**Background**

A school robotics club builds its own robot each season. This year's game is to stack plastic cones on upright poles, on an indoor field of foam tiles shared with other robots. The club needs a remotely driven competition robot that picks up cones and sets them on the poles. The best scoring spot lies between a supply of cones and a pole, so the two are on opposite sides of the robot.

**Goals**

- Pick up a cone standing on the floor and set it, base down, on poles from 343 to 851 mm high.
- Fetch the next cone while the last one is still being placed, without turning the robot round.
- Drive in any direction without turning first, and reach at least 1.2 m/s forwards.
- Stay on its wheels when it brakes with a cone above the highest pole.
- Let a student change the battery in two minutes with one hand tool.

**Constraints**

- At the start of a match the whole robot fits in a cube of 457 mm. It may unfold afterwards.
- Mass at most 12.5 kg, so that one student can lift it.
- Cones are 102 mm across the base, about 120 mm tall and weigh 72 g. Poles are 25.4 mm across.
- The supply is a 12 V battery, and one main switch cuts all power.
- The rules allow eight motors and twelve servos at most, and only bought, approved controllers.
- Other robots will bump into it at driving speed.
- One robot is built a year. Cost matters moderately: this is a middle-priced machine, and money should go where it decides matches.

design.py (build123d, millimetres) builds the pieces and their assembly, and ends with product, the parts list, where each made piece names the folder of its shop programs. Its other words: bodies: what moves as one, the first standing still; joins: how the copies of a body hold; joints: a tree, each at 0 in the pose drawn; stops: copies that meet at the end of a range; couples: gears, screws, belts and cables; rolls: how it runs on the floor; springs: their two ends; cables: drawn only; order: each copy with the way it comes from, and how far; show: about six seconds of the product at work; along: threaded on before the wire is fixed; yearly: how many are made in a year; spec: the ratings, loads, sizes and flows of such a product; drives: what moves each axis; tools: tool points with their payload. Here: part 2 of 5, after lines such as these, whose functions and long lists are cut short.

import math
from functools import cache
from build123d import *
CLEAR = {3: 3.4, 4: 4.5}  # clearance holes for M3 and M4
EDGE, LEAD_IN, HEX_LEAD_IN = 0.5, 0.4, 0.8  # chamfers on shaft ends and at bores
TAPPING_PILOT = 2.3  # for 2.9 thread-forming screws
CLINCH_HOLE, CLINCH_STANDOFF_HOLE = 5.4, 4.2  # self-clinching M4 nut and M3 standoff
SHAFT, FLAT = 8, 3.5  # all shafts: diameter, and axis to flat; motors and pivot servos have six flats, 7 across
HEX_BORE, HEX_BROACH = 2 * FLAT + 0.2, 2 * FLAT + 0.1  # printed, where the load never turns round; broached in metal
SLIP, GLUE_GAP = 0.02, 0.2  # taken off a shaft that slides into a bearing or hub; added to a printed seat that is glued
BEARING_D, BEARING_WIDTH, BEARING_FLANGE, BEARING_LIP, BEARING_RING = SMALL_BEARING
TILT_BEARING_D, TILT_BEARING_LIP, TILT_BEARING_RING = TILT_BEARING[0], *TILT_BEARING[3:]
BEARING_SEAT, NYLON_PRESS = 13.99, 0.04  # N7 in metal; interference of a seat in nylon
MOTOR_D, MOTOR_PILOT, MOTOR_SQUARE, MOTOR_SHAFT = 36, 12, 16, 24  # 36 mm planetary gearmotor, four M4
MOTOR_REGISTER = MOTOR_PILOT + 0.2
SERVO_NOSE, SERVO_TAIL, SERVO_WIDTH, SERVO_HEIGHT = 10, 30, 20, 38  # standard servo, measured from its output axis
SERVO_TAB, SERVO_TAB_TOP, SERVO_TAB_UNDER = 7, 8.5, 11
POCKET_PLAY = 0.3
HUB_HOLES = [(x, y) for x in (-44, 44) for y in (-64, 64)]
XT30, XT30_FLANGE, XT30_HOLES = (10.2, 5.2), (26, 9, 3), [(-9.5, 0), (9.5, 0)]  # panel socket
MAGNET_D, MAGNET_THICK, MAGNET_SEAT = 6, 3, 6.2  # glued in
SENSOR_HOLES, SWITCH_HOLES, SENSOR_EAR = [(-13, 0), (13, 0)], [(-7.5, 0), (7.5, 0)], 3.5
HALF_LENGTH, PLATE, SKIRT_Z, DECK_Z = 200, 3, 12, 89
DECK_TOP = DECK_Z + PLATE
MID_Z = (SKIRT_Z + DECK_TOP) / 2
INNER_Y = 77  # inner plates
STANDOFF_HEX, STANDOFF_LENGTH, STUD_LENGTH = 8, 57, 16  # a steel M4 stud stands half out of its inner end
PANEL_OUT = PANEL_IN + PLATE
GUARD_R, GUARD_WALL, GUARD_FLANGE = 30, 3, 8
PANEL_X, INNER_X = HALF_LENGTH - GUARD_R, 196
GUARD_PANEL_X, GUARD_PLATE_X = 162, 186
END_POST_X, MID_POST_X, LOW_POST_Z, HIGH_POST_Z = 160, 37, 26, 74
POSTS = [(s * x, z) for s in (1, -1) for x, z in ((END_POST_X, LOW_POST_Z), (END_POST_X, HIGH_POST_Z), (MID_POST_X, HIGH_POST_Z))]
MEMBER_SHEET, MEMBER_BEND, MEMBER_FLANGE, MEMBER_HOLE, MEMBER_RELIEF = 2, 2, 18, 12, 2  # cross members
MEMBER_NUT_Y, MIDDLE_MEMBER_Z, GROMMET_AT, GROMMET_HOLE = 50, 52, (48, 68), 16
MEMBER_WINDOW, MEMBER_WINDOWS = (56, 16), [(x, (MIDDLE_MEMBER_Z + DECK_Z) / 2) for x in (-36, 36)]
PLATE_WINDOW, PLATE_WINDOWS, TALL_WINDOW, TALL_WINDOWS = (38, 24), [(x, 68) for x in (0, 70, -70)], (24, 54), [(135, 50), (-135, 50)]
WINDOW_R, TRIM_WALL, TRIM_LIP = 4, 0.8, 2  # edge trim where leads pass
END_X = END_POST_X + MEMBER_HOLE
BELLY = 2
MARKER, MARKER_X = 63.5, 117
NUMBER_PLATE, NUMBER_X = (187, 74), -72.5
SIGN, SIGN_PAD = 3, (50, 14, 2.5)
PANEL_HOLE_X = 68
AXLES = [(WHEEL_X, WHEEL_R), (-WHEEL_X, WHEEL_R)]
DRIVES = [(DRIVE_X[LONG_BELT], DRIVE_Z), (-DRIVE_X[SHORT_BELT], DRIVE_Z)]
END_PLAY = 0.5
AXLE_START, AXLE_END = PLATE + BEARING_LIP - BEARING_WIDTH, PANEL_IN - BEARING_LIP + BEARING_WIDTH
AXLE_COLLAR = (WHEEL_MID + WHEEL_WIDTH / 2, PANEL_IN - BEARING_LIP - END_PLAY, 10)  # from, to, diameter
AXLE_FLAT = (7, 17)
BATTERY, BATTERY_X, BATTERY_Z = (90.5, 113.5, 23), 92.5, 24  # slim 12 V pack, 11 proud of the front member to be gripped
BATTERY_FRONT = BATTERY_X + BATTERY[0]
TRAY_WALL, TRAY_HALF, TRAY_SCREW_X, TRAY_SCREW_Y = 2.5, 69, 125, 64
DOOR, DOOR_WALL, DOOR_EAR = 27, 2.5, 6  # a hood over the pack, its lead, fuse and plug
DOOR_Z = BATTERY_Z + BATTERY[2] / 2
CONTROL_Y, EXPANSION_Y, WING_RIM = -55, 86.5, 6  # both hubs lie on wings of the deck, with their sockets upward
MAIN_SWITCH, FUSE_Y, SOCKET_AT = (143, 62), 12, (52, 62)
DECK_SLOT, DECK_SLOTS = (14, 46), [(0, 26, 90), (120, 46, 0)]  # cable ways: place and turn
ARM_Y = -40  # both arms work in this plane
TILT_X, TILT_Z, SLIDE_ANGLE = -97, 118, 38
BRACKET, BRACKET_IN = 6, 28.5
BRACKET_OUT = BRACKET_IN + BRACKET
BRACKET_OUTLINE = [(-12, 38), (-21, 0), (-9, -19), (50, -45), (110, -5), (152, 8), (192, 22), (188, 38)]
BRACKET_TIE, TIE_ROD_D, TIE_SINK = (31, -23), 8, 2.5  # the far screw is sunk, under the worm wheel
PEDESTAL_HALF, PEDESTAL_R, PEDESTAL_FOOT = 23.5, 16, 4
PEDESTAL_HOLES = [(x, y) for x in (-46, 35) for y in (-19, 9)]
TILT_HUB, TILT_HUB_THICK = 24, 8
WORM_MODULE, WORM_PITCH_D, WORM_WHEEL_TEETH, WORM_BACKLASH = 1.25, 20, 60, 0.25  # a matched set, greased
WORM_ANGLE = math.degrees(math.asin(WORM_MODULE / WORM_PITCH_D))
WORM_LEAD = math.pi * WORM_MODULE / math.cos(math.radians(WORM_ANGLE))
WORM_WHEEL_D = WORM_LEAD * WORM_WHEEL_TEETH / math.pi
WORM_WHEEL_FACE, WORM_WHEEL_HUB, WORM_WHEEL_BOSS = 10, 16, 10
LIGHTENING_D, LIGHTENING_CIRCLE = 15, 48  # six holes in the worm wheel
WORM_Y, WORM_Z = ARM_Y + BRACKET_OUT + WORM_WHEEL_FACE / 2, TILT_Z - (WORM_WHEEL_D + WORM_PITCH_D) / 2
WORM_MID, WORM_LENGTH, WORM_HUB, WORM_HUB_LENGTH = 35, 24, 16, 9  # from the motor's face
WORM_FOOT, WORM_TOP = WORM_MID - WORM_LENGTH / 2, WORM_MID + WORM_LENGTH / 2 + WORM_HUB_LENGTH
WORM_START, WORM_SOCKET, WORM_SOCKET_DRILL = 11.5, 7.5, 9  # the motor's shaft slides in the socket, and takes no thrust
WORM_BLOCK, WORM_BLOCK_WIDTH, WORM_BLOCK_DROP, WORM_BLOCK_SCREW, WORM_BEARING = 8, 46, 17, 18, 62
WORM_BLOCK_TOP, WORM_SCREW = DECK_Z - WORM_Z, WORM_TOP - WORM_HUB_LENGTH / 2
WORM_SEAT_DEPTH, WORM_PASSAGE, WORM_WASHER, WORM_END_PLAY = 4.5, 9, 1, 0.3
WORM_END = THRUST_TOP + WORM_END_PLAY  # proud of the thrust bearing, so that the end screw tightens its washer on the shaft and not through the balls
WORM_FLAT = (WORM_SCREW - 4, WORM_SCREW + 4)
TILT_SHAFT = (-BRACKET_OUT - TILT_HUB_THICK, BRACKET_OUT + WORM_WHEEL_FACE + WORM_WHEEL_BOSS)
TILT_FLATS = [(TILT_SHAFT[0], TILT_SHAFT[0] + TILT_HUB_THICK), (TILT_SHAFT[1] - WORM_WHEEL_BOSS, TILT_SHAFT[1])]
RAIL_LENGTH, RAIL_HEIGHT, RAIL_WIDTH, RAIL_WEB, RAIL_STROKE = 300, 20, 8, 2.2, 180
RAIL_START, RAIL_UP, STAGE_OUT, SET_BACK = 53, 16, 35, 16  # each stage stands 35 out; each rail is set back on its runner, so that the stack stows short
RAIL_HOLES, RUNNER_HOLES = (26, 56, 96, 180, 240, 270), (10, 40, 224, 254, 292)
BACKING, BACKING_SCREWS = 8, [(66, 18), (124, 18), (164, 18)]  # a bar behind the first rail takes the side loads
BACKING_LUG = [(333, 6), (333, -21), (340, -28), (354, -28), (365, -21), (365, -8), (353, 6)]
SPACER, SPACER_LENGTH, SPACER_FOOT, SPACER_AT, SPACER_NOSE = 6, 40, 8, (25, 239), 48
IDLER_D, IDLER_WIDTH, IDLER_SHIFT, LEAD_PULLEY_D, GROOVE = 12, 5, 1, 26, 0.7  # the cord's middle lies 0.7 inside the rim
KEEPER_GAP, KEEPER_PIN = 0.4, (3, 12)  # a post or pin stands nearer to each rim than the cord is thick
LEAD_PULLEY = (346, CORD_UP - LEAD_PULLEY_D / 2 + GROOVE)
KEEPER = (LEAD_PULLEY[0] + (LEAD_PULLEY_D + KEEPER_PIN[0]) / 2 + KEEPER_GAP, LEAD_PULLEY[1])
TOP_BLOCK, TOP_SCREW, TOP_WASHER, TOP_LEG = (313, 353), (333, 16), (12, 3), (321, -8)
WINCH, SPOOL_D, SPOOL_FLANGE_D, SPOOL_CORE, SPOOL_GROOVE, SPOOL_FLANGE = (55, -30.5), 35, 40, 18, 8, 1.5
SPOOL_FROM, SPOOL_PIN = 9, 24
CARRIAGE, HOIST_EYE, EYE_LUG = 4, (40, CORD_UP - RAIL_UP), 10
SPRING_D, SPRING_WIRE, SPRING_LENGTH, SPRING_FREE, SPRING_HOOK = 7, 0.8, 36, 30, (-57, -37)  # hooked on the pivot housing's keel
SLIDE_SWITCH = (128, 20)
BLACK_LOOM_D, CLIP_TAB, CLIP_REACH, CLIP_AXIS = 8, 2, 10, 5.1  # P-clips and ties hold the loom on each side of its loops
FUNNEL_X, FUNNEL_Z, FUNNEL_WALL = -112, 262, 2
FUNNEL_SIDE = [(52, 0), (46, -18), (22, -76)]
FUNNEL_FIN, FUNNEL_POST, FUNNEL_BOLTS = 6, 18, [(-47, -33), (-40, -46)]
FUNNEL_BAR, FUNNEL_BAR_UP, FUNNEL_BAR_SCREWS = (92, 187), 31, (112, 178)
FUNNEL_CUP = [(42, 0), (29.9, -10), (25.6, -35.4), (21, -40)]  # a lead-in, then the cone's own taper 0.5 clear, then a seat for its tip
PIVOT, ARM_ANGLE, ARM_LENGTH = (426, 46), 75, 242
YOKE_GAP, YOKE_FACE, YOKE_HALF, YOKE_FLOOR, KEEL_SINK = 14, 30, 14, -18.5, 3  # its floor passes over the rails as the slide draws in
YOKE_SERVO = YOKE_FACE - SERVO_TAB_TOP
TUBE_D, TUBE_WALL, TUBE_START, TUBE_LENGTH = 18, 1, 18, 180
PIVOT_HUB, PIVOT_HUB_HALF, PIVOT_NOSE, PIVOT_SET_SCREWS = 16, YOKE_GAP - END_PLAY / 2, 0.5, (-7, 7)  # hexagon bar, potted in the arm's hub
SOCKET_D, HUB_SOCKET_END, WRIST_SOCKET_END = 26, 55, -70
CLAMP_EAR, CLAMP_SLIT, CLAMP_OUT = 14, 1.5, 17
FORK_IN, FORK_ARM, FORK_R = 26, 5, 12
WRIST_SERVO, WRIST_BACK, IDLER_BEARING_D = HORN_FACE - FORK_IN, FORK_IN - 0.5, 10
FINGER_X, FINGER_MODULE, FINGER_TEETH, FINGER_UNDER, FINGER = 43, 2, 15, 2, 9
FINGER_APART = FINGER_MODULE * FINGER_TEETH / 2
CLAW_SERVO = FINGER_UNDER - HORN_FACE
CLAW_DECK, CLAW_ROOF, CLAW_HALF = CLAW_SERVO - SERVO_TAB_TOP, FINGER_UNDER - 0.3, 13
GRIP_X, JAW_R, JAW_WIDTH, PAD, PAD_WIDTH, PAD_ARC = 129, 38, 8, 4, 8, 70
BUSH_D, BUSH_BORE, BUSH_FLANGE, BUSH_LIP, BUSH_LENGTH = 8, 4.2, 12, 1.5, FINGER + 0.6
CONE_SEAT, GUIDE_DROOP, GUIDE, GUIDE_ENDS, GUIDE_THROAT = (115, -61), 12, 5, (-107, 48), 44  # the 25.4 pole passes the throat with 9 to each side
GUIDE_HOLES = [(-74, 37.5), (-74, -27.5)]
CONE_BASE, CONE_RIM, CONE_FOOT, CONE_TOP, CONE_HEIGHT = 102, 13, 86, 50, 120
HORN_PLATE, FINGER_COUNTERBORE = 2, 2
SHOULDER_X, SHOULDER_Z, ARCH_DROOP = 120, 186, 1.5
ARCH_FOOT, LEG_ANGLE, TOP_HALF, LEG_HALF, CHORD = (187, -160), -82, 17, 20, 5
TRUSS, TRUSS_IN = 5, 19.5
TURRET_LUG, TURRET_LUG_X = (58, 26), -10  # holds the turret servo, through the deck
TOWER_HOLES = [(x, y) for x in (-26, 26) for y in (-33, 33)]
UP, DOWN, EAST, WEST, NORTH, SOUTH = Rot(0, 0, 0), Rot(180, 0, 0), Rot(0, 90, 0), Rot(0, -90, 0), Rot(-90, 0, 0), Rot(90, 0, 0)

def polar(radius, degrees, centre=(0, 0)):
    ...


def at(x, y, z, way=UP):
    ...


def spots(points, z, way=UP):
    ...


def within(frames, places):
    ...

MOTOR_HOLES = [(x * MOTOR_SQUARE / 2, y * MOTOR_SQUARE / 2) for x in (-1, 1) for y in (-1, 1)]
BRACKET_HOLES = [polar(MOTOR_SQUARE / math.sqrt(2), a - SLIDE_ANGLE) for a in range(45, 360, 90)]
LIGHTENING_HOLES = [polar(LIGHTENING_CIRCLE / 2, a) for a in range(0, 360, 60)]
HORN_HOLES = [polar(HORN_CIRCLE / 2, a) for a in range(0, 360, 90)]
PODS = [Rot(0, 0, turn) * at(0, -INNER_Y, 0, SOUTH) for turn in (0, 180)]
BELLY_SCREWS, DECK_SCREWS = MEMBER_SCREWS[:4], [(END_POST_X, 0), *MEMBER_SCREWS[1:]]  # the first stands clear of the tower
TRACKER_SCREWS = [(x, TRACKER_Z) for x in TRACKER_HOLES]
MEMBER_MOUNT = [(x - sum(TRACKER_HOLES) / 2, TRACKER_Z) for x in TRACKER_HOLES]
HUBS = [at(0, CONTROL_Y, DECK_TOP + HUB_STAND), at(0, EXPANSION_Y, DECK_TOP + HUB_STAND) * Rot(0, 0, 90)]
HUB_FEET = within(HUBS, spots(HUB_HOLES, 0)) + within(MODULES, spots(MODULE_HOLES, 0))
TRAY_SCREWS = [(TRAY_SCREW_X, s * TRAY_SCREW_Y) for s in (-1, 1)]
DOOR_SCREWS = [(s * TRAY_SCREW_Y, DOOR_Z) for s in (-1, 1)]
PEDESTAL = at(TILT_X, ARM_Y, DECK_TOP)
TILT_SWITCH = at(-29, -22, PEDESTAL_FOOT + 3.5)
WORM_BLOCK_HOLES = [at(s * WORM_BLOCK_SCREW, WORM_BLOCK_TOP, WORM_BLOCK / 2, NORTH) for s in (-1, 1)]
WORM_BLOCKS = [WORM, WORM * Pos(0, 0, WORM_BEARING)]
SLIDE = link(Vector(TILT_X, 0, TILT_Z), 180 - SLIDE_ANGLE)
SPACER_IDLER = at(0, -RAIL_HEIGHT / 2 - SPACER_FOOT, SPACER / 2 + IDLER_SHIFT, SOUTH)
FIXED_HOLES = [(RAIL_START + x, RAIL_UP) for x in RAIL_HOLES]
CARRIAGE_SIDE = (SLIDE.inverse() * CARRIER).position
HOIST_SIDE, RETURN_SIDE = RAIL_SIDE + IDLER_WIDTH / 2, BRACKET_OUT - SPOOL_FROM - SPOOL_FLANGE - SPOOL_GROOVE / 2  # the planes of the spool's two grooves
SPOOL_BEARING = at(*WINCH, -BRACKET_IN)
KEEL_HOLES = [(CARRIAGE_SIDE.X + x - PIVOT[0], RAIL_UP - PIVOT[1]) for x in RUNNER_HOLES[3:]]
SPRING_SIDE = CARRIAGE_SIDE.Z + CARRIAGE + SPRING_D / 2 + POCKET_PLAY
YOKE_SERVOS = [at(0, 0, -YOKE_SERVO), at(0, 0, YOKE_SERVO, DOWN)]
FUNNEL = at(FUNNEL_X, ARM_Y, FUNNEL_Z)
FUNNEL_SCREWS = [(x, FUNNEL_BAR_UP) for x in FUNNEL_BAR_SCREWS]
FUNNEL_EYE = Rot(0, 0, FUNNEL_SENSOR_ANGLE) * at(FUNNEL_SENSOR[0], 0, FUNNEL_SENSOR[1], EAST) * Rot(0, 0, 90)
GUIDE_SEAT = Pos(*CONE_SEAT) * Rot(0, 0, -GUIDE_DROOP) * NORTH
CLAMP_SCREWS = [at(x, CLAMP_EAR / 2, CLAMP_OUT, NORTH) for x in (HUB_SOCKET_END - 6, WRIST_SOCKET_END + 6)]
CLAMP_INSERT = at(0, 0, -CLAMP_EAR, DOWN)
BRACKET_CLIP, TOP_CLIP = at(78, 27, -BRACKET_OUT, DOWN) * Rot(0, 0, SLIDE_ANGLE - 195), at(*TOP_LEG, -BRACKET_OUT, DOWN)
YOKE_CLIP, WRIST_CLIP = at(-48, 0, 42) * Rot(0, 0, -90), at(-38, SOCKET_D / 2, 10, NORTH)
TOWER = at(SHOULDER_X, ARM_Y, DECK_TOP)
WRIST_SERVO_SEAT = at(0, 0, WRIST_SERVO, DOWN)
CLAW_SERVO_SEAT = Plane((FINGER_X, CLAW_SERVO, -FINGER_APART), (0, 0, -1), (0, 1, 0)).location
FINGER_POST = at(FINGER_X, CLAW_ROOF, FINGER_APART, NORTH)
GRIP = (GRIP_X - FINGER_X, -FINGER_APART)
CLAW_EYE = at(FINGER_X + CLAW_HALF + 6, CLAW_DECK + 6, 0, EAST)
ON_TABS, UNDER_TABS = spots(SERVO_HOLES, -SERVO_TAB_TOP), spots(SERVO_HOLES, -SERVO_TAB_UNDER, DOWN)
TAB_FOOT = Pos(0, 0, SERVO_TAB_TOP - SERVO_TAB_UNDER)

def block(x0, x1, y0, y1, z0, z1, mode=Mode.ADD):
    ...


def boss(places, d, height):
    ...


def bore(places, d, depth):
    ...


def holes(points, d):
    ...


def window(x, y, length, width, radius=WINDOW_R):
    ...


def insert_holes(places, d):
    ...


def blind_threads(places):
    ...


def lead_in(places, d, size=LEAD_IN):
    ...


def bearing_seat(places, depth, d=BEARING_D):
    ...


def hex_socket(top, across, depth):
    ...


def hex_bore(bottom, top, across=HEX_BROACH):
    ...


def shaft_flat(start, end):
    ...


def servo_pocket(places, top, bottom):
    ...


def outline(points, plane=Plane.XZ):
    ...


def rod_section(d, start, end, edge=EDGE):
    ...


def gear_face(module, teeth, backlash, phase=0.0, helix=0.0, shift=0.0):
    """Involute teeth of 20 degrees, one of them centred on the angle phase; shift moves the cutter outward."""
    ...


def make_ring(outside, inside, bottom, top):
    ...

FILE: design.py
@cache
def make_idler(d):
    r, w = d / 2, IDLER_WIDTH
    with BuildPart() as idler:
        revolve(outline([(1.5, 0), (2.8, 0), (2.8, 0.5), (r, 0.5), (r, 1.1), (r - 1.4, w / 2), (r, w - 1.1), (r, w - 0.5), (2.8, w - 0.5), (2.8, w), (1.5, w)]), Axis.Z)
    return idler.part


@cache
def make_sign_pad():
    with BuildPart() as pad:
        Box(*SIGN_PAD, align=(Align.CENTER, Align.CENTER, Align.MIN))
    return pad.part


@cache
def make_cable_tie(loom):
    """Round a loom and a bar of the section of the truss's chord."""
    with BuildPart() as tie:
        with BuildSketch(Plane.YZ):
            with BuildSketch(mode=Mode.PRIVATE) as bundle:
                with Locations((-CHORD / 2, 0)):
                    Rectangle(CHORD, TRUSS)
                Polygon((0, -TRUSS / 2), (loom / 2 - 1, -loom / 2), (loom / 2 - 1, loom / 2), (0, TRUSS / 2), align=None)
                with Locations((loom / 2, 0)):
                    Circle(loom / 2 + 0.2)
            offset(bundle.sketch, 0.9)
            with Locations((loom + 2.5, 0)):
                Rectangle(4, 4)
            add(bundle.sketch, mode=Mode.SUBTRACT)
        extrude(amount=1.75, both=True)
    return tie.part


@cache
def make_loom_clip():
    with BuildPart() as clip:
        with BuildSketch(Plane.YZ):
            with Locations((CLIP_REACH, CLIP_AXIS)):
                Circle(CLIP_AXIS)
            with Locations((-4, 0)):
                Rectangle(CLIP_REACH + 4, CLIP_TAB, align=Align.MIN)
            holes([(CLIP_REACH, CLIP_AXIS)], BLACK_LOOM_D + 0.2)
        extrude(amount=4, both=True)
        bore([at(0, 0, CLIP_TAB)], CLEAR[3], CLIP_TAB)
    return clip.part


@cache
def make_edge_trim(size, sheet):
    """A U-section strip laid round the edge of a window."""
    with BuildPart() as trim:
        with BuildSketch() as opening:
            RectangleRounded(*size, WINDOW_R)
        extrude(amount=sheet)
        with BuildSketch(Plane.XY.offset(-TRIM_WALL), Plane.XY.offset(sheet)):
            offset(opening.sketch, TRIM_LIP)
        extrude(amount=TRIM_WALL)
        with BuildSketch(Plane.XY.offset(-TRIM_WALL)):
            RectangleRounded(*(side - 2 * TRIM_WALL for side in size), WINDOW_R - TRIM_WALL)
        extrude(amount=sheet + 2 * TRIM_WALL, mode=Mode.SUBTRACT)
    return trim.part


@cache
def make_grommet():
    r, top = GROMMET_HOLE / 2, MEMBER_SHEET + 2
    with BuildPart() as grommet:
        revolve(outline([(5.5, -2), (r + 1, -2), (r + 2, 0), (r, 0), (r, MEMBER_SHEET), (r + 2, MEMBER_SHEET), (r + 1, top), (5.5, top)]), Axis.Z)
    return grommet.part


@cache
def make_cone():
    with BuildPart() as cone:
        base, foot, top = CONE_BASE / 2, CONE_FOOT / 2, CONE_TOP / 2
        revolve(outline([(base, 0), (base, CONE_RIM), (foot, CONE_RIM), (top, CONE_HEIGHT), (16, CONE_HEIGHT), (16, CONE_HEIGHT - 2), (top - 1.7, CONE_HEIGHT - 2),
                         (foot - 1.7, CONE_RIM - 2), (base - 2, CONE_RIM - 2), (base - 2, 0)]), Axis.Z)
    return cone.part


# ---- Chassis
def motor_face(points):
    with Locations(*points):
        Circle(MOTOR_REGISTER / 2, mode=Mode.SUBTRACT)
        holes(MOTOR_HOLES, CLEAR[4])


@cache
def make_inner_plate():
    with BuildPart() as plate:
        with BuildSketch():
            with Locations((0, (SKIRT_Z + DECK_Z) / 2)):
                RectangleRounded(2 * INNER_X, DECK_Z - SKIRT_Z, 3)
            holes(AXLES, BEARING_SEAT)
            holes(POSTS + [(s * GUARD_PLATE_X, MID_Z) for s in (-1, 1)], CLEAR[4])
            motor_face(DRIVES)
            holes([(-x, z) for x, z in DRIVES], 24)  # lightening holes
            for centres, size in ((PLATE_WINDOWS, PLATE_WINDOW), (TALL_WINDOWS, TALL_WINDOW)):
                with Locations(*centres):
                    RectangleRounded(*size, WINDOW_R, mode=Mode.SUBTRACT)
        extrude(amount=PLATE)
    return plate.part


@cache
def make_side_panel():
    with BuildPart() as panel:
        with BuildSketch():
            with Locations((0, MID_Z)):
                RectangleRounded(2 * PANEL_X - 0.6, DECK_TOP - SKIRT_Z, 2)
            holes(AXLES, BEARING_SEAT)
            holes(POSTS + TRACKER_SCREWS + [(s * GUARD_PANEL_X, MID_Z) for s in (-1, 1)], CLEAR[4])
            holes([(PANEL_HOLE_X, MID_Z)], 8)
        extrude(amount=PLATE)
    return panel.part


def flange_section(plane, edge):
    """One bent edge of a cross member, with its outer face at edge."""
    outer = MEMBER_BEND + MEMBER_SHEET
    with BuildSketch(plane) as section:
        with Locations((edge - outer, outer)):
            Circle(outer)
            Circle(MEMBER_BEND, mode=Mode.SUBTRACT)
            Rectangle(outer, outer, align=(Align.MIN, Align.MAX), mode=Mode.INTERSECT)
        with Locations((edge, outer)):
            Rectangle(MEMBER_SHEET, MEMBER_FLANGE - outer, align=(Align.MAX, Align.MIN))
        Rectangle(edge - outer, MEMBER_SHEET, align=Align.MIN)
    return section.sketch


def member_cutouts(end):
    with BuildSketch() as cutouts:
        if end:
            with Locations((0, DOOR_Z)):
                RectangleRounded(BATTERY[1] + 2, BATTERY[2] + 2, 3)
            with Locations((-SOCKET_AT[0], SOCKET_AT[1])):
                RectangleRounded(XT30[0] + 0.8, XT30[1] + 0.8, 0.5)
            for points, d in ((DOOR_SCREWS + [(x - SOCKET_AT[0], SOCKET_AT[1]) for x, _ in XT30_HOLES], CLEAR[3]), (MEMBER_MOUNT, CLEAR[4]), ([GROMMET_AT], GROMMET_HOLE)):
                with Locations(*points):
                    Circle(d / 2)
        else:
            with Locations(*MEMBER_WINDOWS):
                RectangleRounded(*MEMBER_WINDOW, WINDOW_R)
    return cutouts.sketch


def member_posts(end):
    return (LOW_POST_Z, HIGH_POST_Z) if end else (HIGH_POST_Z,)


def member_nuts(end):
    """Across the chassis, and 1 in the top flange or -1 in the bottom one."""
    top = [(s * MEMBER_NUT_Y, 1) for s in (-1, 1)]
    return [*top, (0, 1), *((x, -1) for x, _ in top)] if end else top


@cache
def make_cross_member(end):
    """A channel with its ends folded in: x across the chassis, y up from the floor."""
    bottom, inset = SKIRT_Z if end else MIDDLE_MEMBER_Z, MEMBER_BEND + MEMBER_SHEET + MEMBER_RELIEF
    middle, half = (bottom + DECK_Z) / 2, (DECK_Z - bottom) / 2
    with BuildPart() as member:
        for turn, edge, span in ((0, INNER_Y, half), (90, half, INNER_Y), (180, INNER_Y, half), (270, half, INNER_Y)):
            extrude(flange_section(Plane(Pos(0, middle) * Rot(0, 0, turn) * SOUTH), edge), span - inset, both=True)
        extrude(member_cutouts(end), MEMBER_SHEET, mode=Mode.SUBTRACT)
        bore([at(s * INNER_Y, z, MEMBER_HOLE, way) for z in member_posts(end) for s, way in ((1, EAST), (-1, WEST))], CLINCH_HOLE, MEMBER_SHEET)
        bore([at(x, middle + up * half, MEMBER_HOLE, NORTH if up > 0 else SOUTH) for x, up in member_nuts(end)], CLINCH_HOLE, MEMBER_SHEET)
    return member.part


def plan(places):
    return [(place.position.X, place.position.Y) for place in places]


@cache
def make_deck():
    with BuildPart() as deck:
        with BuildSketch() as shape:
            Rectangle(2 * END_X, 2 * (INNER_Y + PLATE))
            with Locations(*(Pos(0, 0, -hub.position.Z) * hub for hub in HUBS)):
                Rectangle(*(2 * (half + WING_RIM) for half in HUB_HOLES[-1]))
            fillet(shape.vertices(), 4)
            holes(DECK_SCREWS + plan(within(WORM_BLOCKS, WORM_BLOCK_HOLES)), CLEAR[4])
            holes(plan(within([PEDESTAL], spots(PEDESTAL_HOLES, 0)) + within([TOWER], spots(TOWER_HOLES, 0))), CLINCH_HOLE)
            holes(plan(HUB_FEET), CLINCH_STANDOFF_HOLE)
            window(TILT_X, WORM_Y, 64, WORM_WHEEL_FACE + 4, 2)
            window(*MAIN_SWITCH, 19.2, 12.9, 0.1)  # cut-out of the 21 x 15 rocker switch
            window(SHOULDER_X + TURRET_LUG_X, ARM_Y, TURRET_LUG[0] + 2, TURRET_LUG[1] + 2, 3)
            for x, y, turn in DECK_SLOTS:
                with Locations((x, y)):
                    RectangleRounded(*DECK_SLOT, WINDOW_R, rotation=turn, mode=Mode.SUBTRACT)
            window(0, -26, 52, 66, 8)  # lightening window
        extrude(amount=PLATE)
    return deck.part


@cache
def make_belly_plate():
    with BuildPart() as belly:
        with BuildSketch():
            RectangleRounded(2 * END_X, 2 * (INNER_Y + PLATE), 4)
            holes(BELLY_SCREWS, CLEAR[4])
            holes(TRAY_SCREWS, CLEAR[3])
            with GridLocations(20, 1, 7, 1):
                SlotOverall(70, 6, rotation=90, mode=Mode.SUBTRACT)  # air for the motors
        extrude(amount=BELLY)
    return belly.part


def make_tapped_rod(d, length):
    with BuildPart() as rod:
        revolve(outline(rod_section(d, 0, length)), Axis.Z)
        blind_threads([at(0, 0, length), DOWN])
    return rod.part


@cache
def make_standoff():
    with BuildPart() as standoff:
        with BuildSketch():
            RegularPolygon(STANDOFF_HEX / 2, 6, major_radius=False)
        extrude(amount=STANDOFF_LENGTH)
        blind_threads([at(0, 0, STANDOFF_LENGTH), DOWN])
    return standoff.part


@cache
def make_tie_rod():
    return make_tapped_rod(TIE_ROD_D, 2 * BRACKET_IN)


@cache
def make_axle():
    start, end, d = AXLE_COLLAR
    with BuildPart() as axle:
        revolve(outline(rod_section(SHAFT - SLIP, AXLE_START, AXLE_END)), Axis.Z)
        boss([at(0, 0, start)], d, end - start)
        shaft_flat(*AXLE_FLAT)
    return axle.part


GUARD_IN = PANEL_OUT - GUARD_R - PLATE
GUARD_INSERTS = [at(GUARD_PANEL_X - PANEL_X, GUARD_R - PLATE, 0, NORTH), at(GUARD_PLATE_X - PANEL_X, -GUARD_IN, 0, SOUTH)]
GUARDS = within(PODS, [at(PANEL_X, MID_Z, PANEL_OUT - GUARD_R, SOUTH), at(-PANEL_X, MID_Z, PANEL_OUT - GUARD_R, SOUTH) * Rot(0, 180, 0)])


@cache
def make_corner_guard():
    half, inner = (DECK_TOP - SKIRT_Z) / 2, GUARD_R - GUARD_WALL
    with BuildPart() as guard:
        with BuildSketch():
            Circle(GUARD_R)
            Circle(inner, mode=Mode.SUBTRACT)
            Rectangle(GUARD_R, GUARD_R, align=Align.MIN, mode=Mode.INTERSECT)
            with Locations((inner, -GUARD_IN)):
                Rectangle(GUARD_WALL, GUARD_IN, align=Align.MIN)
            with Locations((GUARD_R, -GUARD_IN)):
                Rectangle(20, GUARD_FLANGE, align=(Align.MAX, Align.MIN))
            Polygon((-4, inner), (-4, inner - GUARD_FLANGE), (4, inner - GUARD_FLANGE), (12, inner - 2), (4, inner + 1), (0, inner + 1), (0, inner), align=None)
        extrude(amount=half, both=True)
        extrude(outline([(-4, -17), (-4, 17), (-14, 7), (-14, -7)], Plane.XZ.offset(-inner)), GUARD_FLANGE)
        insert_holes(GUARD_INSERTS, 4)
    return guard.part


@cache
def make_number_plate():
    with BuildPart() as plate:
        with BuildSketch():
            RectangleRounded(*NUMBER_PLATE, 8)
        extrude(amount=SIGN)
    return plate.part


@cache
def make_alliance_marker():
    with BuildPart() as marker:
        with BuildSketch():
            RectangleRounded(MARKER, MARKER, 1)
        extrude(amount=SIGN)
    return marker.part


DOOR_INSERTS = [at(END_X - MEMBER_SHEET, y, z, EAST) for y, z in DOOR_SCREWS]


@cache
def make_battery_tray():
    front, side, top = END_X - MEMBER_SHEET, BATTERY[1] / 2 + POCKET_PLAY, BATTERY_Z + BATTERY[2] + POCKET_PLAY
    back = BATTERY_X - POCKET_PLAY
    with BuildPart() as tray:
        block(back - TRAY_WALL, front, -side - TRAY_WALL, side + TRAY_WALL, BATTERY_Z - TRAY_WALL, top + TRAY_WALL)
        for s in (-1, 1):
            block(front - 10, front, s * side, s * TRAY_HALF, DOOR_Z - 6, DOOR_Z + 6)
            block(TRAY_SCREW_X - 6, TRAY_SCREW_X + 6, s * (side - 4), s * TRAY_HALF, SKIRT_Z, BATTERY_Z)
        block(back, front, -side, side, BATTERY_Z, top, Mode.SUBTRACT)
        block(back, front, 10 - side, side - 10, top, top + TRAY_WALL, Mode.SUBTRACT)
        block(back + 14, front - 14, 16 - side, side - 16, BATTERY_Z - TRAY_WALL, BATTERY_Z, Mode.SUBTRACT)
        insert_holes(DOOR_INSERTS + spots(TRAY_SCREWS, SKIRT_Z, DOWN), 3)
    return tray.part


@cache
def make_battery_door():
    """Its two shoulders hold the pack in; the fuse, the lead and the plug lie between them and in the turned-up end."""
    half, high, inside = BATTERY[1] / 2 + 0.5, BATTERY[2] / 2 + 0.5, DOOR_WALL - DOOR
    socket, pocket = -SOCKET_AT[0], XT30_FLANGE[0] / 2 + 0.5
    with BuildPart() as door:
        with BuildSketch() as shape:
            with Locations((0, DOOR_Z)):
                Rectangle(2 * TRAY_HALF + 2, 2 * (high + 2))
            with Locations((socket, DOOR_Z)):
                Rectangle(2 * (pocket + DOOR_WALL), SOCKET_AT[1] + 10 - DOOR_Z, align=(Align.CENTER, Align.MIN))
            fillet(shape.vertices().filter_by(lambda v: abs(v.Y - DOOR_Z - high - 2) > 1), 3)
            holes(DOOR_SCREWS, CLEAR[3])
        extrude(amount=-DOOR)
        block(-half, half, DOOR_Z - high, DOOR_Z + high, END_X - BATTERY_FRONT - POCKET_PLAY, 0, Mode.SUBTRACT)
        block(-half, half - 10, DOOR_Z - high + 4, DOOR_Z + high, inside, 0, Mode.SUBTRACT)
        block(-FUSE_Y - 13, 13 - FUSE_Y, DOOR_Z - high, DOOR_Z, inside, 0, Mode.SUBTRACT)
        block(socket - pocket, socket + pocket, DOOR_Z + high - 4, SOCKET_AT[1] + 10 - DOOR_WALL, inside, 0, Mode.SUBTRACT)
        bore(spots(DOOR_SCREWS, -DOOR, DOWN), 6.5, DOOR - DOOR_EAR)
    return door.part


# ---- Tilt drive
PEDESTAL_BEARINGS = [at(0, s * PEDESTAL_HALF, TILT_Z - DECK_TOP, way) for s, way in ((-1, SOUTH), (1, NORTH))]


@cache
def make_tilt_pedestal():
    high = TILT_Z - DECK_TOP
    with BuildPart() as pedestal:
        block(-54, 42, -39, 16, 0, PEDESTAL_FOOT)
        fillet(pedestal.edges().filter_by(Axis.Z), 8)
        with BuildSketch(Plane.XZ):
            with Locations((0, high)):
                Circle(PEDESTAL_R)
            Polygon((-18, 0), (22, 0), (PEDESTAL_R, high), (-PEDESTAL_R, high), align=None)
        extrude(amount=PEDESTAL_HALF, both=True)
        with Locations(TILT_SWITCH):
            block(-11, 13, -5.5, 5.5, -4, 0)
        bearing_seat(PEDESTAL_BEARINGS, PEDESTAL_HALF, TILT_BEARING_D)
        bore(spots(PEDESTAL_HOLES, PEDESTAL_FOOT), CLEAR[4], PEDESTAL_FOOT)
        bore(within([TILT_SWITCH], spots(SWITCH_HOLES, 0)), TAPPING_PILOT, 7.5)
    return pedestal.part


@cache
def make_tilt_shaft():
    with BuildPart() as shaft:
        revolve(outline(rod_section(SHAFT - SLIP, *TILT_SHAFT)), Axis.Z)
        for flat in TILT_FLATS:
            shaft_flat(*flat)
    return shaft.part


@cache
def make_tilt_hub():
    with BuildPart() as hub:
        with BuildSketch():
            RectangleRounded(TILT_HUB, TILT_HUB, 3)
            holes([(0, 0)], SHAFT)
            holes(MOTOR_HOLES, 4)
        extrude(amount=TILT_HUB_THICK)
        lead_in([DOWN, at(0, 0, TILT_HUB_THICK)], SHAFT)
        bore([at(0, TILT_HUB / 2, TILT_HUB_THICK / 2, NORTH)], 4, TILT_HUB / 2)
    return hub.part


@cache
def make_worm_wheel():
    """Its teeth lean by the worm's lead angle, and its throat wraps the worm, so that the two touch along lines."""
    twist = math.degrees(WORM_WHEEL_FACE * math.tan(math.radians(WORM_ANGLE)) / WORM_WHEEL_D)
    throat, top = (WORM_PITCH_D - math.sqrt(WORM_PITCH_D ** 2 - WORM_WHEEL_FACE ** 2)) / 2, WORM_WHEEL_FACE + WORM_WHEEL_BOSS
    with BuildPart() as wheel:
        loft([Pos(0, 0, (1 + s) * WORM_WHEEL_FACE / 2) * gear_face(WORM_MODULE, WORM_WHEEL_TEETH, WORM_BACKLASH / 2, s * twist, WORM_ANGLE, s * s * throat) for s in (-1, 0, 1)])
        boss([at(0, 0, WORM_WHEEL_FACE)], WORM_WHEEL_HUB, WORM_WHEEL_BOSS)
        bore([at(0, 0, top)], SHAFT, top)
        lead_in([DOWN], SHAFT)
        bore(spots(MOTOR_HOLES, WORM_WHEEL_FACE), 4, WORM_WHEEL_FACE)
        bore(spots(LIGHTENING_HOLES, WORM_WHEEL_FACE), LIGHTENING_D, WORM_WHEEL_FACE)
        bore([at(0, WORM_WHEEL_HUB / 2, top - WORM_WHEEL_BOSS / 2, NORTH)], 4, WORM_WHEEL_HUB / 2)
    return wheel.part


WORM_TIP, WORM_ROOT = WORM_PITCH_D / 2 + WORM_MODULE, WORM_PITCH_D / 2 - 1.25 * WORM_MODULE
WORM_SECTION = [(0, WORM_FOOT), (WORM_TIP - 2, WORM_FOOT), (WORM_TIP, WORM_FOOT + 2), (WORM_TIP, WORM_FOOT + WORM_LENGTH - 2), (WORM_TIP - 2, WORM_FOOT + WORM_LENGTH),
                (WORM_HUB / 2, WORM_FOOT + WORM_LENGTH), (WORM_HUB / 2, WORM_TOP), (0, WORM_TOP)]


def worm_gap(radius):
    return WORM_LEAD / 2 + WORM_BACKLASH / 2 + 2 * (radius - WORM_PITCH_D / 2) * math.tan(math.radians(20))


@cache
def make_worm():
    """Single start, right hand."""
    outer = WORM_TIP + 0.3
    with BuildPart() as turn:
        sweep(outline([(r, s * worm_gap(r) / 2) for r, s in ((WORM_ROOT, -1), (outer, -1), (outer, 1), (WORM_ROOT, 1))]), Edge.make_helix(WORM_LEAD, WORM_LEAD, WORM_PITCH_D / 2), is_frenet=True)
    with BuildPart() as worm:
        revolve(outline(WORM_SECTION), Axis.Z)
        for k in range(-4, 4):
            add(Pos(0, 0, WORM_MID + (k - 0.25) * WORM_LEAD) * turn.part, mode=Mode.SUBTRACT)
        bore([at(0, 0, WORM_TOP)], SHAFT, WORM_TOP)
        lead_in([at(0, 0, WORM_FOOT, DOWN)], SHAFT)
        bore([at(0, WORM_HUB / 2, WORM_SCREW, NORTH)], 4, WORM_HUB / 2)
    return worm.part


@cache
def make_worm_shaft():
    """The slide's weight presses the worm on its head, and it hangs by its end screw on the thrust bearing."""
    with BuildPart() as shaft:
        revolve(outline(rod_section(SHAFT - SLIP, WORM_START, WORM_END)), Axis.Z)
        revolve(outline([*rod_section(WORM_HUB, WORM_START, WORM_FOOT)[:3], (WORM_HUB / 2, WORM_FOOT), (0, WORM_FOOT)]), Axis.Z)
        hex_bore(WORM_START, WORM_START + WORM_SOCKET)
        bore([at(0, 0, WORM_START, DOWN)], 2 * FLAT, WORM_SOCKET_DRILL)
        shaft_flat(*WORM_FLAT)
        blind_threads([at(0, 0, WORM_END)])
    return shaft.part


@cache
def make_worm_block(for_motor):
    with BuildPart() as mount:
        with BuildSketch() as shape:
            with Locations((0, WORM_BLOCK_TOP)):
                Rectangle(WORM_BLOCK_WIDTH, WORM_BLOCK_TOP + WORM_BLOCK_DROP, align=(Align.CENTER, Align.MAX))
            fillet(shape.vertices().group_by(Axis.Y)[0], 8)
            if for_motor:
                motor_face([(0, 0)])
            else:
                holes([(0, 0)], WORM_PASSAGE)
        extrude(amount=WORM_BLOCK)
        if not for_motor:
            bore([DOWN], BEARING_SEAT, WORM_SEAT_DEPTH)
        lead_in([DOWN], MOTOR_REGISTER if for_motor else BEARING_SEAT)
        blind_threads(WORM_BLOCK_HOLES)
    return mount.part


# ---- Slide
TILT_MAGNET = at(19, -25.5, -BRACKET_IN)
SLIDE_SWITCH_SEAT = at(*SLIDE_SWITCH, BRACKET_IN, DOWN)
SLIDE_MAGNET = (SLIDE_SWITCH[0] - RAIL_START + 2 * SET_BACK, SLIDE_SWITCH[1] - RAIL_UP - 2)


@cache
def make_slide_bracket(side):
    """The near one (side -1) carries the first rail's backing, the far one the winch."""
    inside = at(0, 0, side * BRACKET_IN, DOWN if side > 0 else UP)
    with BuildPart() as bracket:
        with BuildSketch(Plane.XY.offset(side * BRACKET_IN)) as shape:
            Polygon(*BRACKET_OUTLINE, align=None)
            fillet(shape.vertices(), 6)
            if side > 0:
                with Locations(WINCH):
                    Circle(MOTOR_D / 2)
                motor_face([WINCH])
            else:
                holes(BACKING_SCREWS, CLEAR[4])
            holes(BRACKET_HOLES + [BRACKET_TIE], CLEAR[4])
            holes(FUNNEL_SCREWS, CLEAR[3])
        extrude(amount=side * BRACKET)
        boss([inside], 14, BRACKET_IN - PEDESTAL_HALF - TILT_BEARING_LIP - 1)
        boss([inside], TILT_BEARING_RING, BRACKET_IN - PEDESTAL_HALF - TILT_BEARING_LIP - END_PLAY / 2)
        bore([at(0, 0, BRACKET_OUT)], SHAFT + POCKET_PLAY, 2 * BRACKET_OUT)
        if side > 0:
            bore([at(*BRACKET_TIE, BRACKET_OUT)], 8.5, TIE_SINK)
            bore(within([SLIDE_SWITCH_SEAT], spots(SWITCH_HOLES, 0)), TAPPING_PILOT, BRACKET)
        else:
            insert_holes([BRACKET_CLIP], 3)
            bore([TILT_MAGNET], MAGNET_SEAT, MAGNET_THICK)
            bore([SPOOL_BEARING], BEARING_D + GLUE_GAP, BEARING_WIDTH - BEARING_LIP + 0.5)
    return bracket.part


@cache
def make_rail_backing():
    """Runs the whole length of the first rail, and its lug holds the lead pulley in the planes of both of that pulley's strands."""
    low, high = RAIL_UP - RAIL_HEIGHT / 2, RAIL_UP + RAIL_HEIGHT / 2
    with BuildPart() as backing:
        with BuildSketch() as shape:
            Polygon((RAIL_START, low), *BACKING_LUG, (RAIL_START + RAIL_LENGTH, high), (RAIL_START, high), align=None)
            fillet(shape.vertices(), 3)
            holes(FIXED_HOLES + [LEAD_PULLEY], 3)
            holes(BACKING_SCREWS + [TOP_SCREW], 4)
            holes([KEEPER], KEEPER_PIN[0])
        extrude(amount=BACKING)
    return backing.part


@cache
def make_top_block():
    """Its leg holds the black loom, and bears on the backing's lower edge."""
    x, y = TOP_LEG
    with BuildPart() as top:
        with BuildSketch(Plane.XY.offset(-BRACKET_OUT)):
            with Locations((sum(TOP_BLOCK) / 2, RAIL_UP)):
                RectangleRounded(TOP_BLOCK[1] - TOP_BLOCK[0], RAIL_HEIGHT, 3)
            with Locations((x, y - 5)):
                RectangleRounded(14, RAIL_UP - y + 5, 3, align=(Align.CENTER, Align.MIN))
            holes([TOP_SCREW], CLEAR[4])
        extrude(amount=BRACKET)
        block(x - 7, x + 7, y - 2, RAIL_UP - RAIL_HEIGHT / 2 - 0.1, -BRACKET_IN, 5 - BRACKET_IN)
        insert_holes([TOP_CLIP], 3)
    return top.part


@cache
def make_pulley_spacer(upper):
    """The upper one has a nose, to which the black loom is tied."""
    edge, foot, middle = -RAIL_HEIGHT / 2, SPACER_IDLER.position.Y, SPACER_IDLER.position.Z
    rim = IDLER_D / 2 + KEEPER_GAP
    with BuildPart() as spacer:
        with BuildSketch():
            RectangleRounded(SPACER_LENGTH, RAIL_HEIGHT, 2)
            holes([(x - SPACER_AT[0], 0) for x in RUNNER_HOLES[:2]], CLEAR[3])
        extrude(amount=SPACER)
        block(-rim - 3, rim + 3, foot, edge, 0, SPACER)
        boss([SPACER_IDLER * DOWN], 10, SPACER_FOOT - 0.4)
        for s in (-1, 1):
            block(s * rim, s * (rim + 3), foot - IDLER_WIDTH, foot, middle - 2, middle + 2)
        if upper:
            with BuildSketch(Plane.XY.offset((SPACER - TRUSS) / 2)):
                Polygon((rim, foot), (SPACER_NOSE + 6, foot), (SPACER_NOSE + 6, edge + 4), (rim, edge + 12), align=None)
                with Locations((SPACER_NOSE, foot + CHORD + 1)):
                    Rectangle(4.2, 2, mode=Mode.SUBTRACT)
                holes([(RUNNER_HOLES[3] - SPACER_AT[1], 0)], CLEAR[3])
            extrude(amount=TRUSS)
        insert_holes([SPACER_IDLER], 3)
    return spacer.part


@cache
def make_carriage():
    with BuildPart() as carriage:
        with BuildSketch():
            with Locations((RAIL_LENGTH / 2 + 1, 0)):
                RectangleRounded(RAIL_LENGTH - 2, RAIL_HEIGHT, 2)
            SlotCenterPoint((HOIST_EYE[0], HOIST_EYE[1] / 2), HOIST_EYE, EYE_LUG)
            holes([HOIST_EYE], 3)
            holes([(x, 0) for x in RUNNER_HOLES], CLEAR[3])
            holes([SLIDE_MAGNET], MAGNET_SEAT)
            with Locations((74, 0), (145, 0), (190, 0)):
                SlotOverall(36, 8, mode=Mode.SUBTRACT)
        extrude(amount=CARRIAGE)
    return carriage.part


SPOOL_TOP = BRACKET_OUT + BRACKET_IN - BEARING_LIP - END_PLAY / 2
SPOOL_PIN_FOOT = BRACKET_OUT + BRACKET_IN - BEARING_LIP + BEARING_WIDTH - SPOOL_PIN


@cache
def make_spool():
    """Two drums, each in line with its cord: one winds on as the other pays out. A pin carries its outer end."""
    with BuildPart() as spool:
        boss([at(0, 0, SPOOL_FROM)], SPOOL_CORE, SPOOL_TOP - 1 - SPOOL_FROM)
        boss([at(0, 0, SPOOL_TOP, DOWN)], BEARING_RING, 1)
        for middle in (BRACKET_OUT - HOIST_SIDE, BRACKET_OUT - RETURN_SIDE):
            low, high = middle - SPOOL_GROOVE / 2, middle + SPOOL_GROOVE / 2
            boss([at(0, 0, low)], SPOOL_D, SPOOL_GROOVE)
            boss([at(0, 0, low, DOWN), at(0, 0, high)], SPOOL_FLANGE_D, SPOOL_FLANGE)
            bore(spots([polar(12.5, a) for a in range(0, 360, 90)], high + SPOOL_FLANGE), 6, SPOOL_GROOVE + 2 * SPOOL_FLANGE)
            bore([at(SPOOL_D / 2, 0, middle, EAST)], 2, 5)  # the cord is knotted behind this
        hex_bore(SPOOL_FROM, MOTOR_SHAFT, HEX_BORE)
        bore([at(0, 0, SPOOL_TOP)], SHAFT + GLUE_GAP, SPOOL_TOP - SPOOL_PIN_FOOT)
        bore([at(0, 0, SPOOL_TOP)], 4, SPOOL_TOP)  # lets the powder out
    return spool.part


@cache
def make_return_spring():
    return make_ring(SPRING_D, SPRING_D - 2 * SPRING_WIRE, 0, SPRING_LENGTH)

def funnel_fin(play=0.0):
    return outline([(-FUNNEL_SIDE[0][0] - play, 0), (-FUNNEL_SIDE[0][0] - play, -44 - play), (-27, -63 - play), (-20, -63), (-20, 0)])


@cache
def make_funnel():
    inner = [(r - FUNNEL_WALL, z) for r, z in FUNNEL_SIDE]
    behind = [(r + FUNNEL_WALL + 0.5, z - FUNNEL_WALL * (k > 1)) for k, (r, z) in enumerate(reversed(FUNNEL_CUP))]
    with BuildPart() as funnel:
        revolve(outline([(0, 0), *FUNNEL_SIDE, (0, FUNNEL_SIDE[-1][1])]), Axis.Z)
        extrude(funnel_fin(), FUNNEL_FIN / 2, both=True)
        with Locations(FUNNEL_EYE):
            block(-18, 18, -7, 20, -16, 0)
        revolve(outline([(0, 0), *inner, (0, inner[-1][1])]), Axis.Z, mode=Mode.SUBTRACT)
        revolve(outline([*FUNNEL_CUP, *behind, (inner[0][0], -FUNNEL_WALL), (inner[0][0], 0)]), Axis.Z)
        bore([at(x, -FUNNEL_FIN, z, SOUTH) for x, z in FUNNEL_BOLTS], CLEAR[3], 2 * FUNNEL_FIN)
        bore([FUNNEL_EYE], 7, 24)
        bore(within([FUNNEL_EYE], spots(SENSOR_HOLES, 0)), TAPPING_PILOT, 7.5)
    return funnel.part


FUNNEL_INSERTS = spots(FUNNEL_SCREWS, -BRACKET_IN, DOWN) + spots(FUNNEL_SCREWS, BRACKET_IN)


@cache
def make_funnel_bracket():
    """Ties the slide brackets together and holds the funnel's fin in a slot; drawn about the funnel's mouth."""
    bar = FUNNEL.inverse() * SLIDE
    with BuildPart() as bracket:
        extrude(outline([(-58, -1), (-58, -47), (-36, -64), (-28, -62), (-48, -1)]), FUNNEL_POST / 2, both=True)
        extrude(outline([(-110, -2), (-104, -7), (-56, -8), (-56, -1)]), FUNNEL_POST / 2 - 3, both=True)
        with Locations(bar):
            block(*FUNNEL_BAR, FUNNEL_BAR_UP - 4, FUNNEL_BAR_UP + 4, -BRACKET_IN, BRACKET_IN)
        revolve(outline([(0, 0), *((r + POCKET_PLAY, z) for r, z in FUNNEL_SIDE), (0, FUNNEL_SIDE[-1][1])]), Axis.Z, mode=Mode.SUBTRACT)
        extrude(funnel_fin(POCKET_PLAY), FUNNEL_FIN / 2 + 0.25, both=True, mode=Mode.SUBTRACT)
        bore([at(x, -FUNNEL_POST / 2, z, SOUTH) for x, z in FUNNEL_BOLTS], CLEAR[3], FUNNEL_POST)
        insert_holes(within([bar], FUNNEL_INSERTS), 3)
    return bracket.part


# ---- Deposit arm
YOKE_BEARINGS = [at(0, 0, s * (YOKE_GAP + BEARING_WIDTH - BEARING_LIP), way) for s, way in ((-1, DOWN), (1, UP))]


@cache
def make_pivot_housing():
    """It sits on the carriage's edge, and its keel is screwed through the carriage into the last runner."""
    nose, tail, side = SERVO_NOSE + SERVO_TAB + 2, -SERVO_TAIL - SERVO_TAB - 3, CARRIAGE_SIDE.Z + CARRIAGE
    (first, keel), (last, _) = KEEL_HOLES
    with BuildPart() as housing:
        with BuildSketch() as cheek:
            Polygon((tail, YOKE_HALF), (tail, YOKE_FLOOR), (nose, YOKE_FLOOR), (nose, YOKE_HALF), align=None)
            fillet(cheek.vertices().group_by(Axis.Y)[-1], 4)
        extrude(amount=YOKE_FACE, both=True)
        extrude(outline([(tail, YOKE_HALF), (tail, -10.5), (-4, -13.5), (-4, YOKE_FLOOR), (nose, YOKE_FLOOR), (nose, YOKE_HALF)], Plane.XY), YOKE_GAP, both=True, mode=Mode.SUBTRACT)
        extrude(outline([(tail, -YOKE_HALF), (first - 6, keel + 6), (first - 6, keel - 6), (last + 6, keel - 6), (last + 14, YOKE_FLOOR), (last, -YOKE_HALF)], Plane.XY.offset(side)), YOKE_FACE - side, dir=(0, 0, 1))
        with BuildSketch(Plane.XY.offset(SPRING_SIDE - 1.5)):
            SlotCenterPoint((first - 5, SPRING_HOOK[1]), SPRING_HOOK, EYE_LUG - 1)
            holes([SPRING_HOOK], 4)
        extrude(amount=3)
        block(tail, last, keel + RAIL_HEIGHT / 2, YOKE_FLOOR, CARRIAGE_SIDE.Z + 0.5, side)
        with Locations(YOKE_CLIP):
            block(-6, 6, -4.5, CLIP_REACH, -19, 0)
        servo_pocket(YOKE_SERVOS, YOKE_SERVO - YOKE_GAP - BEARING_WIDTH + BEARING_LIP, -SERVO_TAB_TOP)
        bearing_seat(YOKE_BEARINGS, BEARING_WIDTH)
        insert_holes(within(YOKE_SERVOS, within(UNDER_TABS, [TAB_FOOT])) + [YOKE_CLIP], 3)
        bore(spots(KEEL_HOLES, YOKE_FACE), CLEAR[3], YOKE_FACE - side)
        bore(spots(KEEL_HOLES, YOKE_FACE), 6.5, KEEL_SINK)
    return housing.part


def tube_clamp(screw, mouth, floor):
    """A slit socket for the tube, drawn shut by one screw through two ears."""
    x = screw.position.X
    block(x - 6, x + 6, -CLAMP_EAR / 2, CLAMP_EAR / 2, 0, CLAMP_OUT + 5)
    entry = at(mouth, 0, 0, EAST if mouth > floor else WEST)
    bore([entry], TUBE_D, abs(mouth - floor))
    lead_in([entry], TUBE_D, 0.6)
    block(mouth, floor + math.copysign(4, mouth - floor), -CLAMP_SLIT / 2, CLAMP_SLIT / 2, 0, FORK_IN, Mode.SUBTRACT)
    bore([screw], CLEAR[3], CLAMP_EAR / 2)
    insert_holes([screw * CLAMP_INSERT], 3)


@cache
def make_arm_hub():
    half = PIVOT_HUB_HALF - PIVOT_NOSE
    with BuildPart() as hub:
        Cylinder(SOCKET_D / 2, 2 * half)
        boss([EAST], SOCKET_D - 1, HUB_SOCKET_END)
        hex_socket(half, PIVOT_HUB + GLUE_GAP, 2 * half)
        bore([at(0, SOCKET_D / 2, z, NORTH) for z in PIVOT_SET_SCREWS], CLEAR[4], SOCKET_D / 2)
        tube_clamp(CLAMP_SCREWS[0], HUB_SOCKET_END, TUBE_START)
    return hub.part


@cache
def make_pivot_hub():
    """A set screw locks it on each servo's shaft, so that both servos drive the arm both ways without play."""
    with BuildPart() as hub:
        with BuildSketch():
            RegularPolygon(PIVOT_HUB / 2, 6, major_radius=False)
        extrude(amount=PIVOT_HUB_HALF - PIVOT_NOSE, both=True)
        Cylinder(BEARING_RING / 2, 2 * PIVOT_HUB_HALF)
        hex_bore(-PIVOT_HUB_HALF, PIVOT_HUB_HALF)
        lead_in([at(0, 0, PIVOT_HUB_HALF)], HEX_BROACH, HEX_LEAD_IN)
        bore([at(0, PIVOT_HUB / 2, z, NORTH) for z in PIVOT_SET_SCREWS], 4, PIVOT_HUB / 2)
    return hub.part


WRIST_INSERTS = within([WRIST_SERVO_SEAT], within(ON_TABS, [TAB_FOOT]))
WRIST_PIN, LEAD_WAY = at(0, 0, WRIST_BACK), (-28, -20)


@cache
def make_deposit_wrist_block():
    seat, tail, half = WRIST_SERVO + SERVO_TAB_UNDER, TUBE_START + TUBE_LENGTH - ARM_LENGTH, SOCKET_D / 2
    with BuildPart() as wrist:
        block(tail, LEG_HALF, -half, half, -half, WRIST_BACK)
        fillet(wrist.edges().filter_by(Axis.Z).group_by(Axis.X)[-1], 7)
        block(-SERVO_TAIL - SERVO_TAB - 1, LEG_HALF, -half, half, -half, seat, Mode.SUBTRACT)
        boss([at(tail, 0, 0, WEST)], SOCKET_D - 0.4, tail - WRIST_SOCKET_END)
        servo_pocket([WRIST_SERVO_SEAT], 0, -SERVO_HEIGHT - 0.5)
        block(*LEAD_WAY, 0, half, seat, 18, Mode.SUBTRACT)  # open from the pocket's mouth, for the servo's lead
        insert_holes(WRIST_INSERTS + [WRIST_PIN, WRIST_CLIP], 3)
        tube_clamp(CLAMP_SCREWS[1], WRIST_SOCKET_END, tail)
    return wrist.part


# ---- Claws
GUIDE_INSERTS = within([GUIDE_SEAT], spots(GUIDE_HOLES, 0, DOWN))


@cache
def make_claw_frame(deposit):
    """A fork on the wrist servo's horn and an idler bearing; it carries the claw servo and the idler finger's post."""
    back, front, outer = FINGER_X - CLAW_HALF, FINGER_X + CLAW_HALF, FORK_IN + FORK_ARM
    with BuildPart() as frame:
        if deposit:
            for _, y in GUIDE_HOLES:
                block(back + 2, front - 2, CONE_SEAT[1], CLAW_SERVO, -y - 4.5, -y + 4.5)
            split(bisect_by=Plane(GUIDE_SEAT), keep=Keep.TOP)
            block(FINGER_X - 4.5, FINGER_X + 4.5, -34, -28, -43, -32, Mode.SUBTRACT)  # way for the servo's lead and plug
        with BuildSketch(Plane.XY.offset(-outer), Plane.XY.offset(FORK_IN)):
            Circle(FORK_R)
            Polygon(polar(FORK_R, -90), (back, CLAW_DECK), (FINGER_X - 8, CLAW_DECK), (FINGER_X - 8, CLAW_SERVO + 2), polar(FORK_R, 65), align=None)
        extrude(amount=FORK_ARM)
        block(back, front, CLAW_DECK, CLAW_SERVO, -35, outer)
        block(back, front, CLAW_SERVO, CLAW_ROOF, -3, outer)
        if deposit:
            insert_holes(GUIDE_INSERTS, 3)
        else:
            block(front, CLAW_EYE.position.X, CLAW_DECK, CLAW_DECK + 12, -17, 17)
            bore(within([CLAW_EYE], spots(SENSOR_HOLES, 0)), TAPPING_PILOT, 7.5)
            bore([at(0, 0, -FORK_IN)], CLEAR[3], FORK_ARM)
        servo_pocket([CLAW_SERVO_SEAT], POCKET_PLAY, -SERVO_TAB_TOP)
        insert_holes(within([CLAW_SERVO_SEAT], within(UNDER_TABS, [TAB_FOOT])), 3)
        insert_holes([FINGER_POST], 4)
        bore(spots(HORN_HOLES, -FORK_IN), CLEAR[3], FORK_ARM)
        bearing_seat([at(0, 0, outer)], FORK_ARM, IDLER_BEARING_D)
    return frame.part


def jaw_arc(radius, width, start, end):
    with BuildSketch() as arc:
        with Locations(GRIP):
            Circle(radius + width)
            Circle(radius, mode=Mode.SUBTRACT)
            Polygon((0, 0), *(polar(3 * radius, a) for a in (start, (start + end) / 2, end)), align=None, mode=Mode.INTERSECT)
    return arc.sketch


@cache
def make_finger(driven):
    middle, root = JAW_R + JAW_WIDTH / 2, FINGER_APART - 1.25 * FINGER_MODULE
    pitch, phase = 360 / FINGER_TEETH, -90 if driven else -90 - 180 / FINGER_TEETH
    with BuildPart() as finger:
        with BuildSketch():
            add(gear_face(FINGER_MODULE, FINGER_TEETH, 0.15, phase))
            Polygon((0, 0), *(polar(2 * FINGER_APART, phase + k * pitch) for k in (-2.5, -0.5, 1.5)), align=None, mode=Mode.INTERSECT)
            Circle(root)
            Polygon((0, -8), (22, -3), polar(JAW_R, 148, GRIP), polar(JAW_R + JAW_WIDTH, 112, GRIP), (22, 13), (0, 12), align=None)
            add(jaw_arc(JAW_R, JAW_WIDTH, 35, 148))
            with Locations(polar(middle, 35, GRIP)):
                Circle(JAW_WIDTH / 2)
            holes([GRIP], 2 * JAW_R)
        extrude(amount=FINGER)
        if driven:
            bore(spots(HORN_HOLES + [(0, 0)], FINGER), CLEAR[3], FINGER)  # the middle screw keeps finger and horn on the servo's spline
            bore(spots(HORN_HOLES, FINGER), 6.2, FINGER_COUNTERBORE)
        else:
            bore([at(0, 0, FINGER)], BUSH_D + POCKET_PLAY, FINGER)
    return finger.part


@cache
def make_grip_pad():
    with BuildPart() as pad:
        extrude(jaw_arc(JAW_R - PAD, PAD, 90 - PAD_ARC / 2, 90 + PAD_ARC / 2), PAD_WIDTH)
    return pad.part


BUSH_SECTION = [(BUSH_D / 2 - EDGE, 0), (BUSH_D / 2, EDGE), (BUSH_D / 2, BUSH_LENGTH), (BUSH_FLANGE / 2, BUSH_LENGTH), (BUSH_FLANGE / 2, BUSH_LENGTH + BUSH_LIP)]
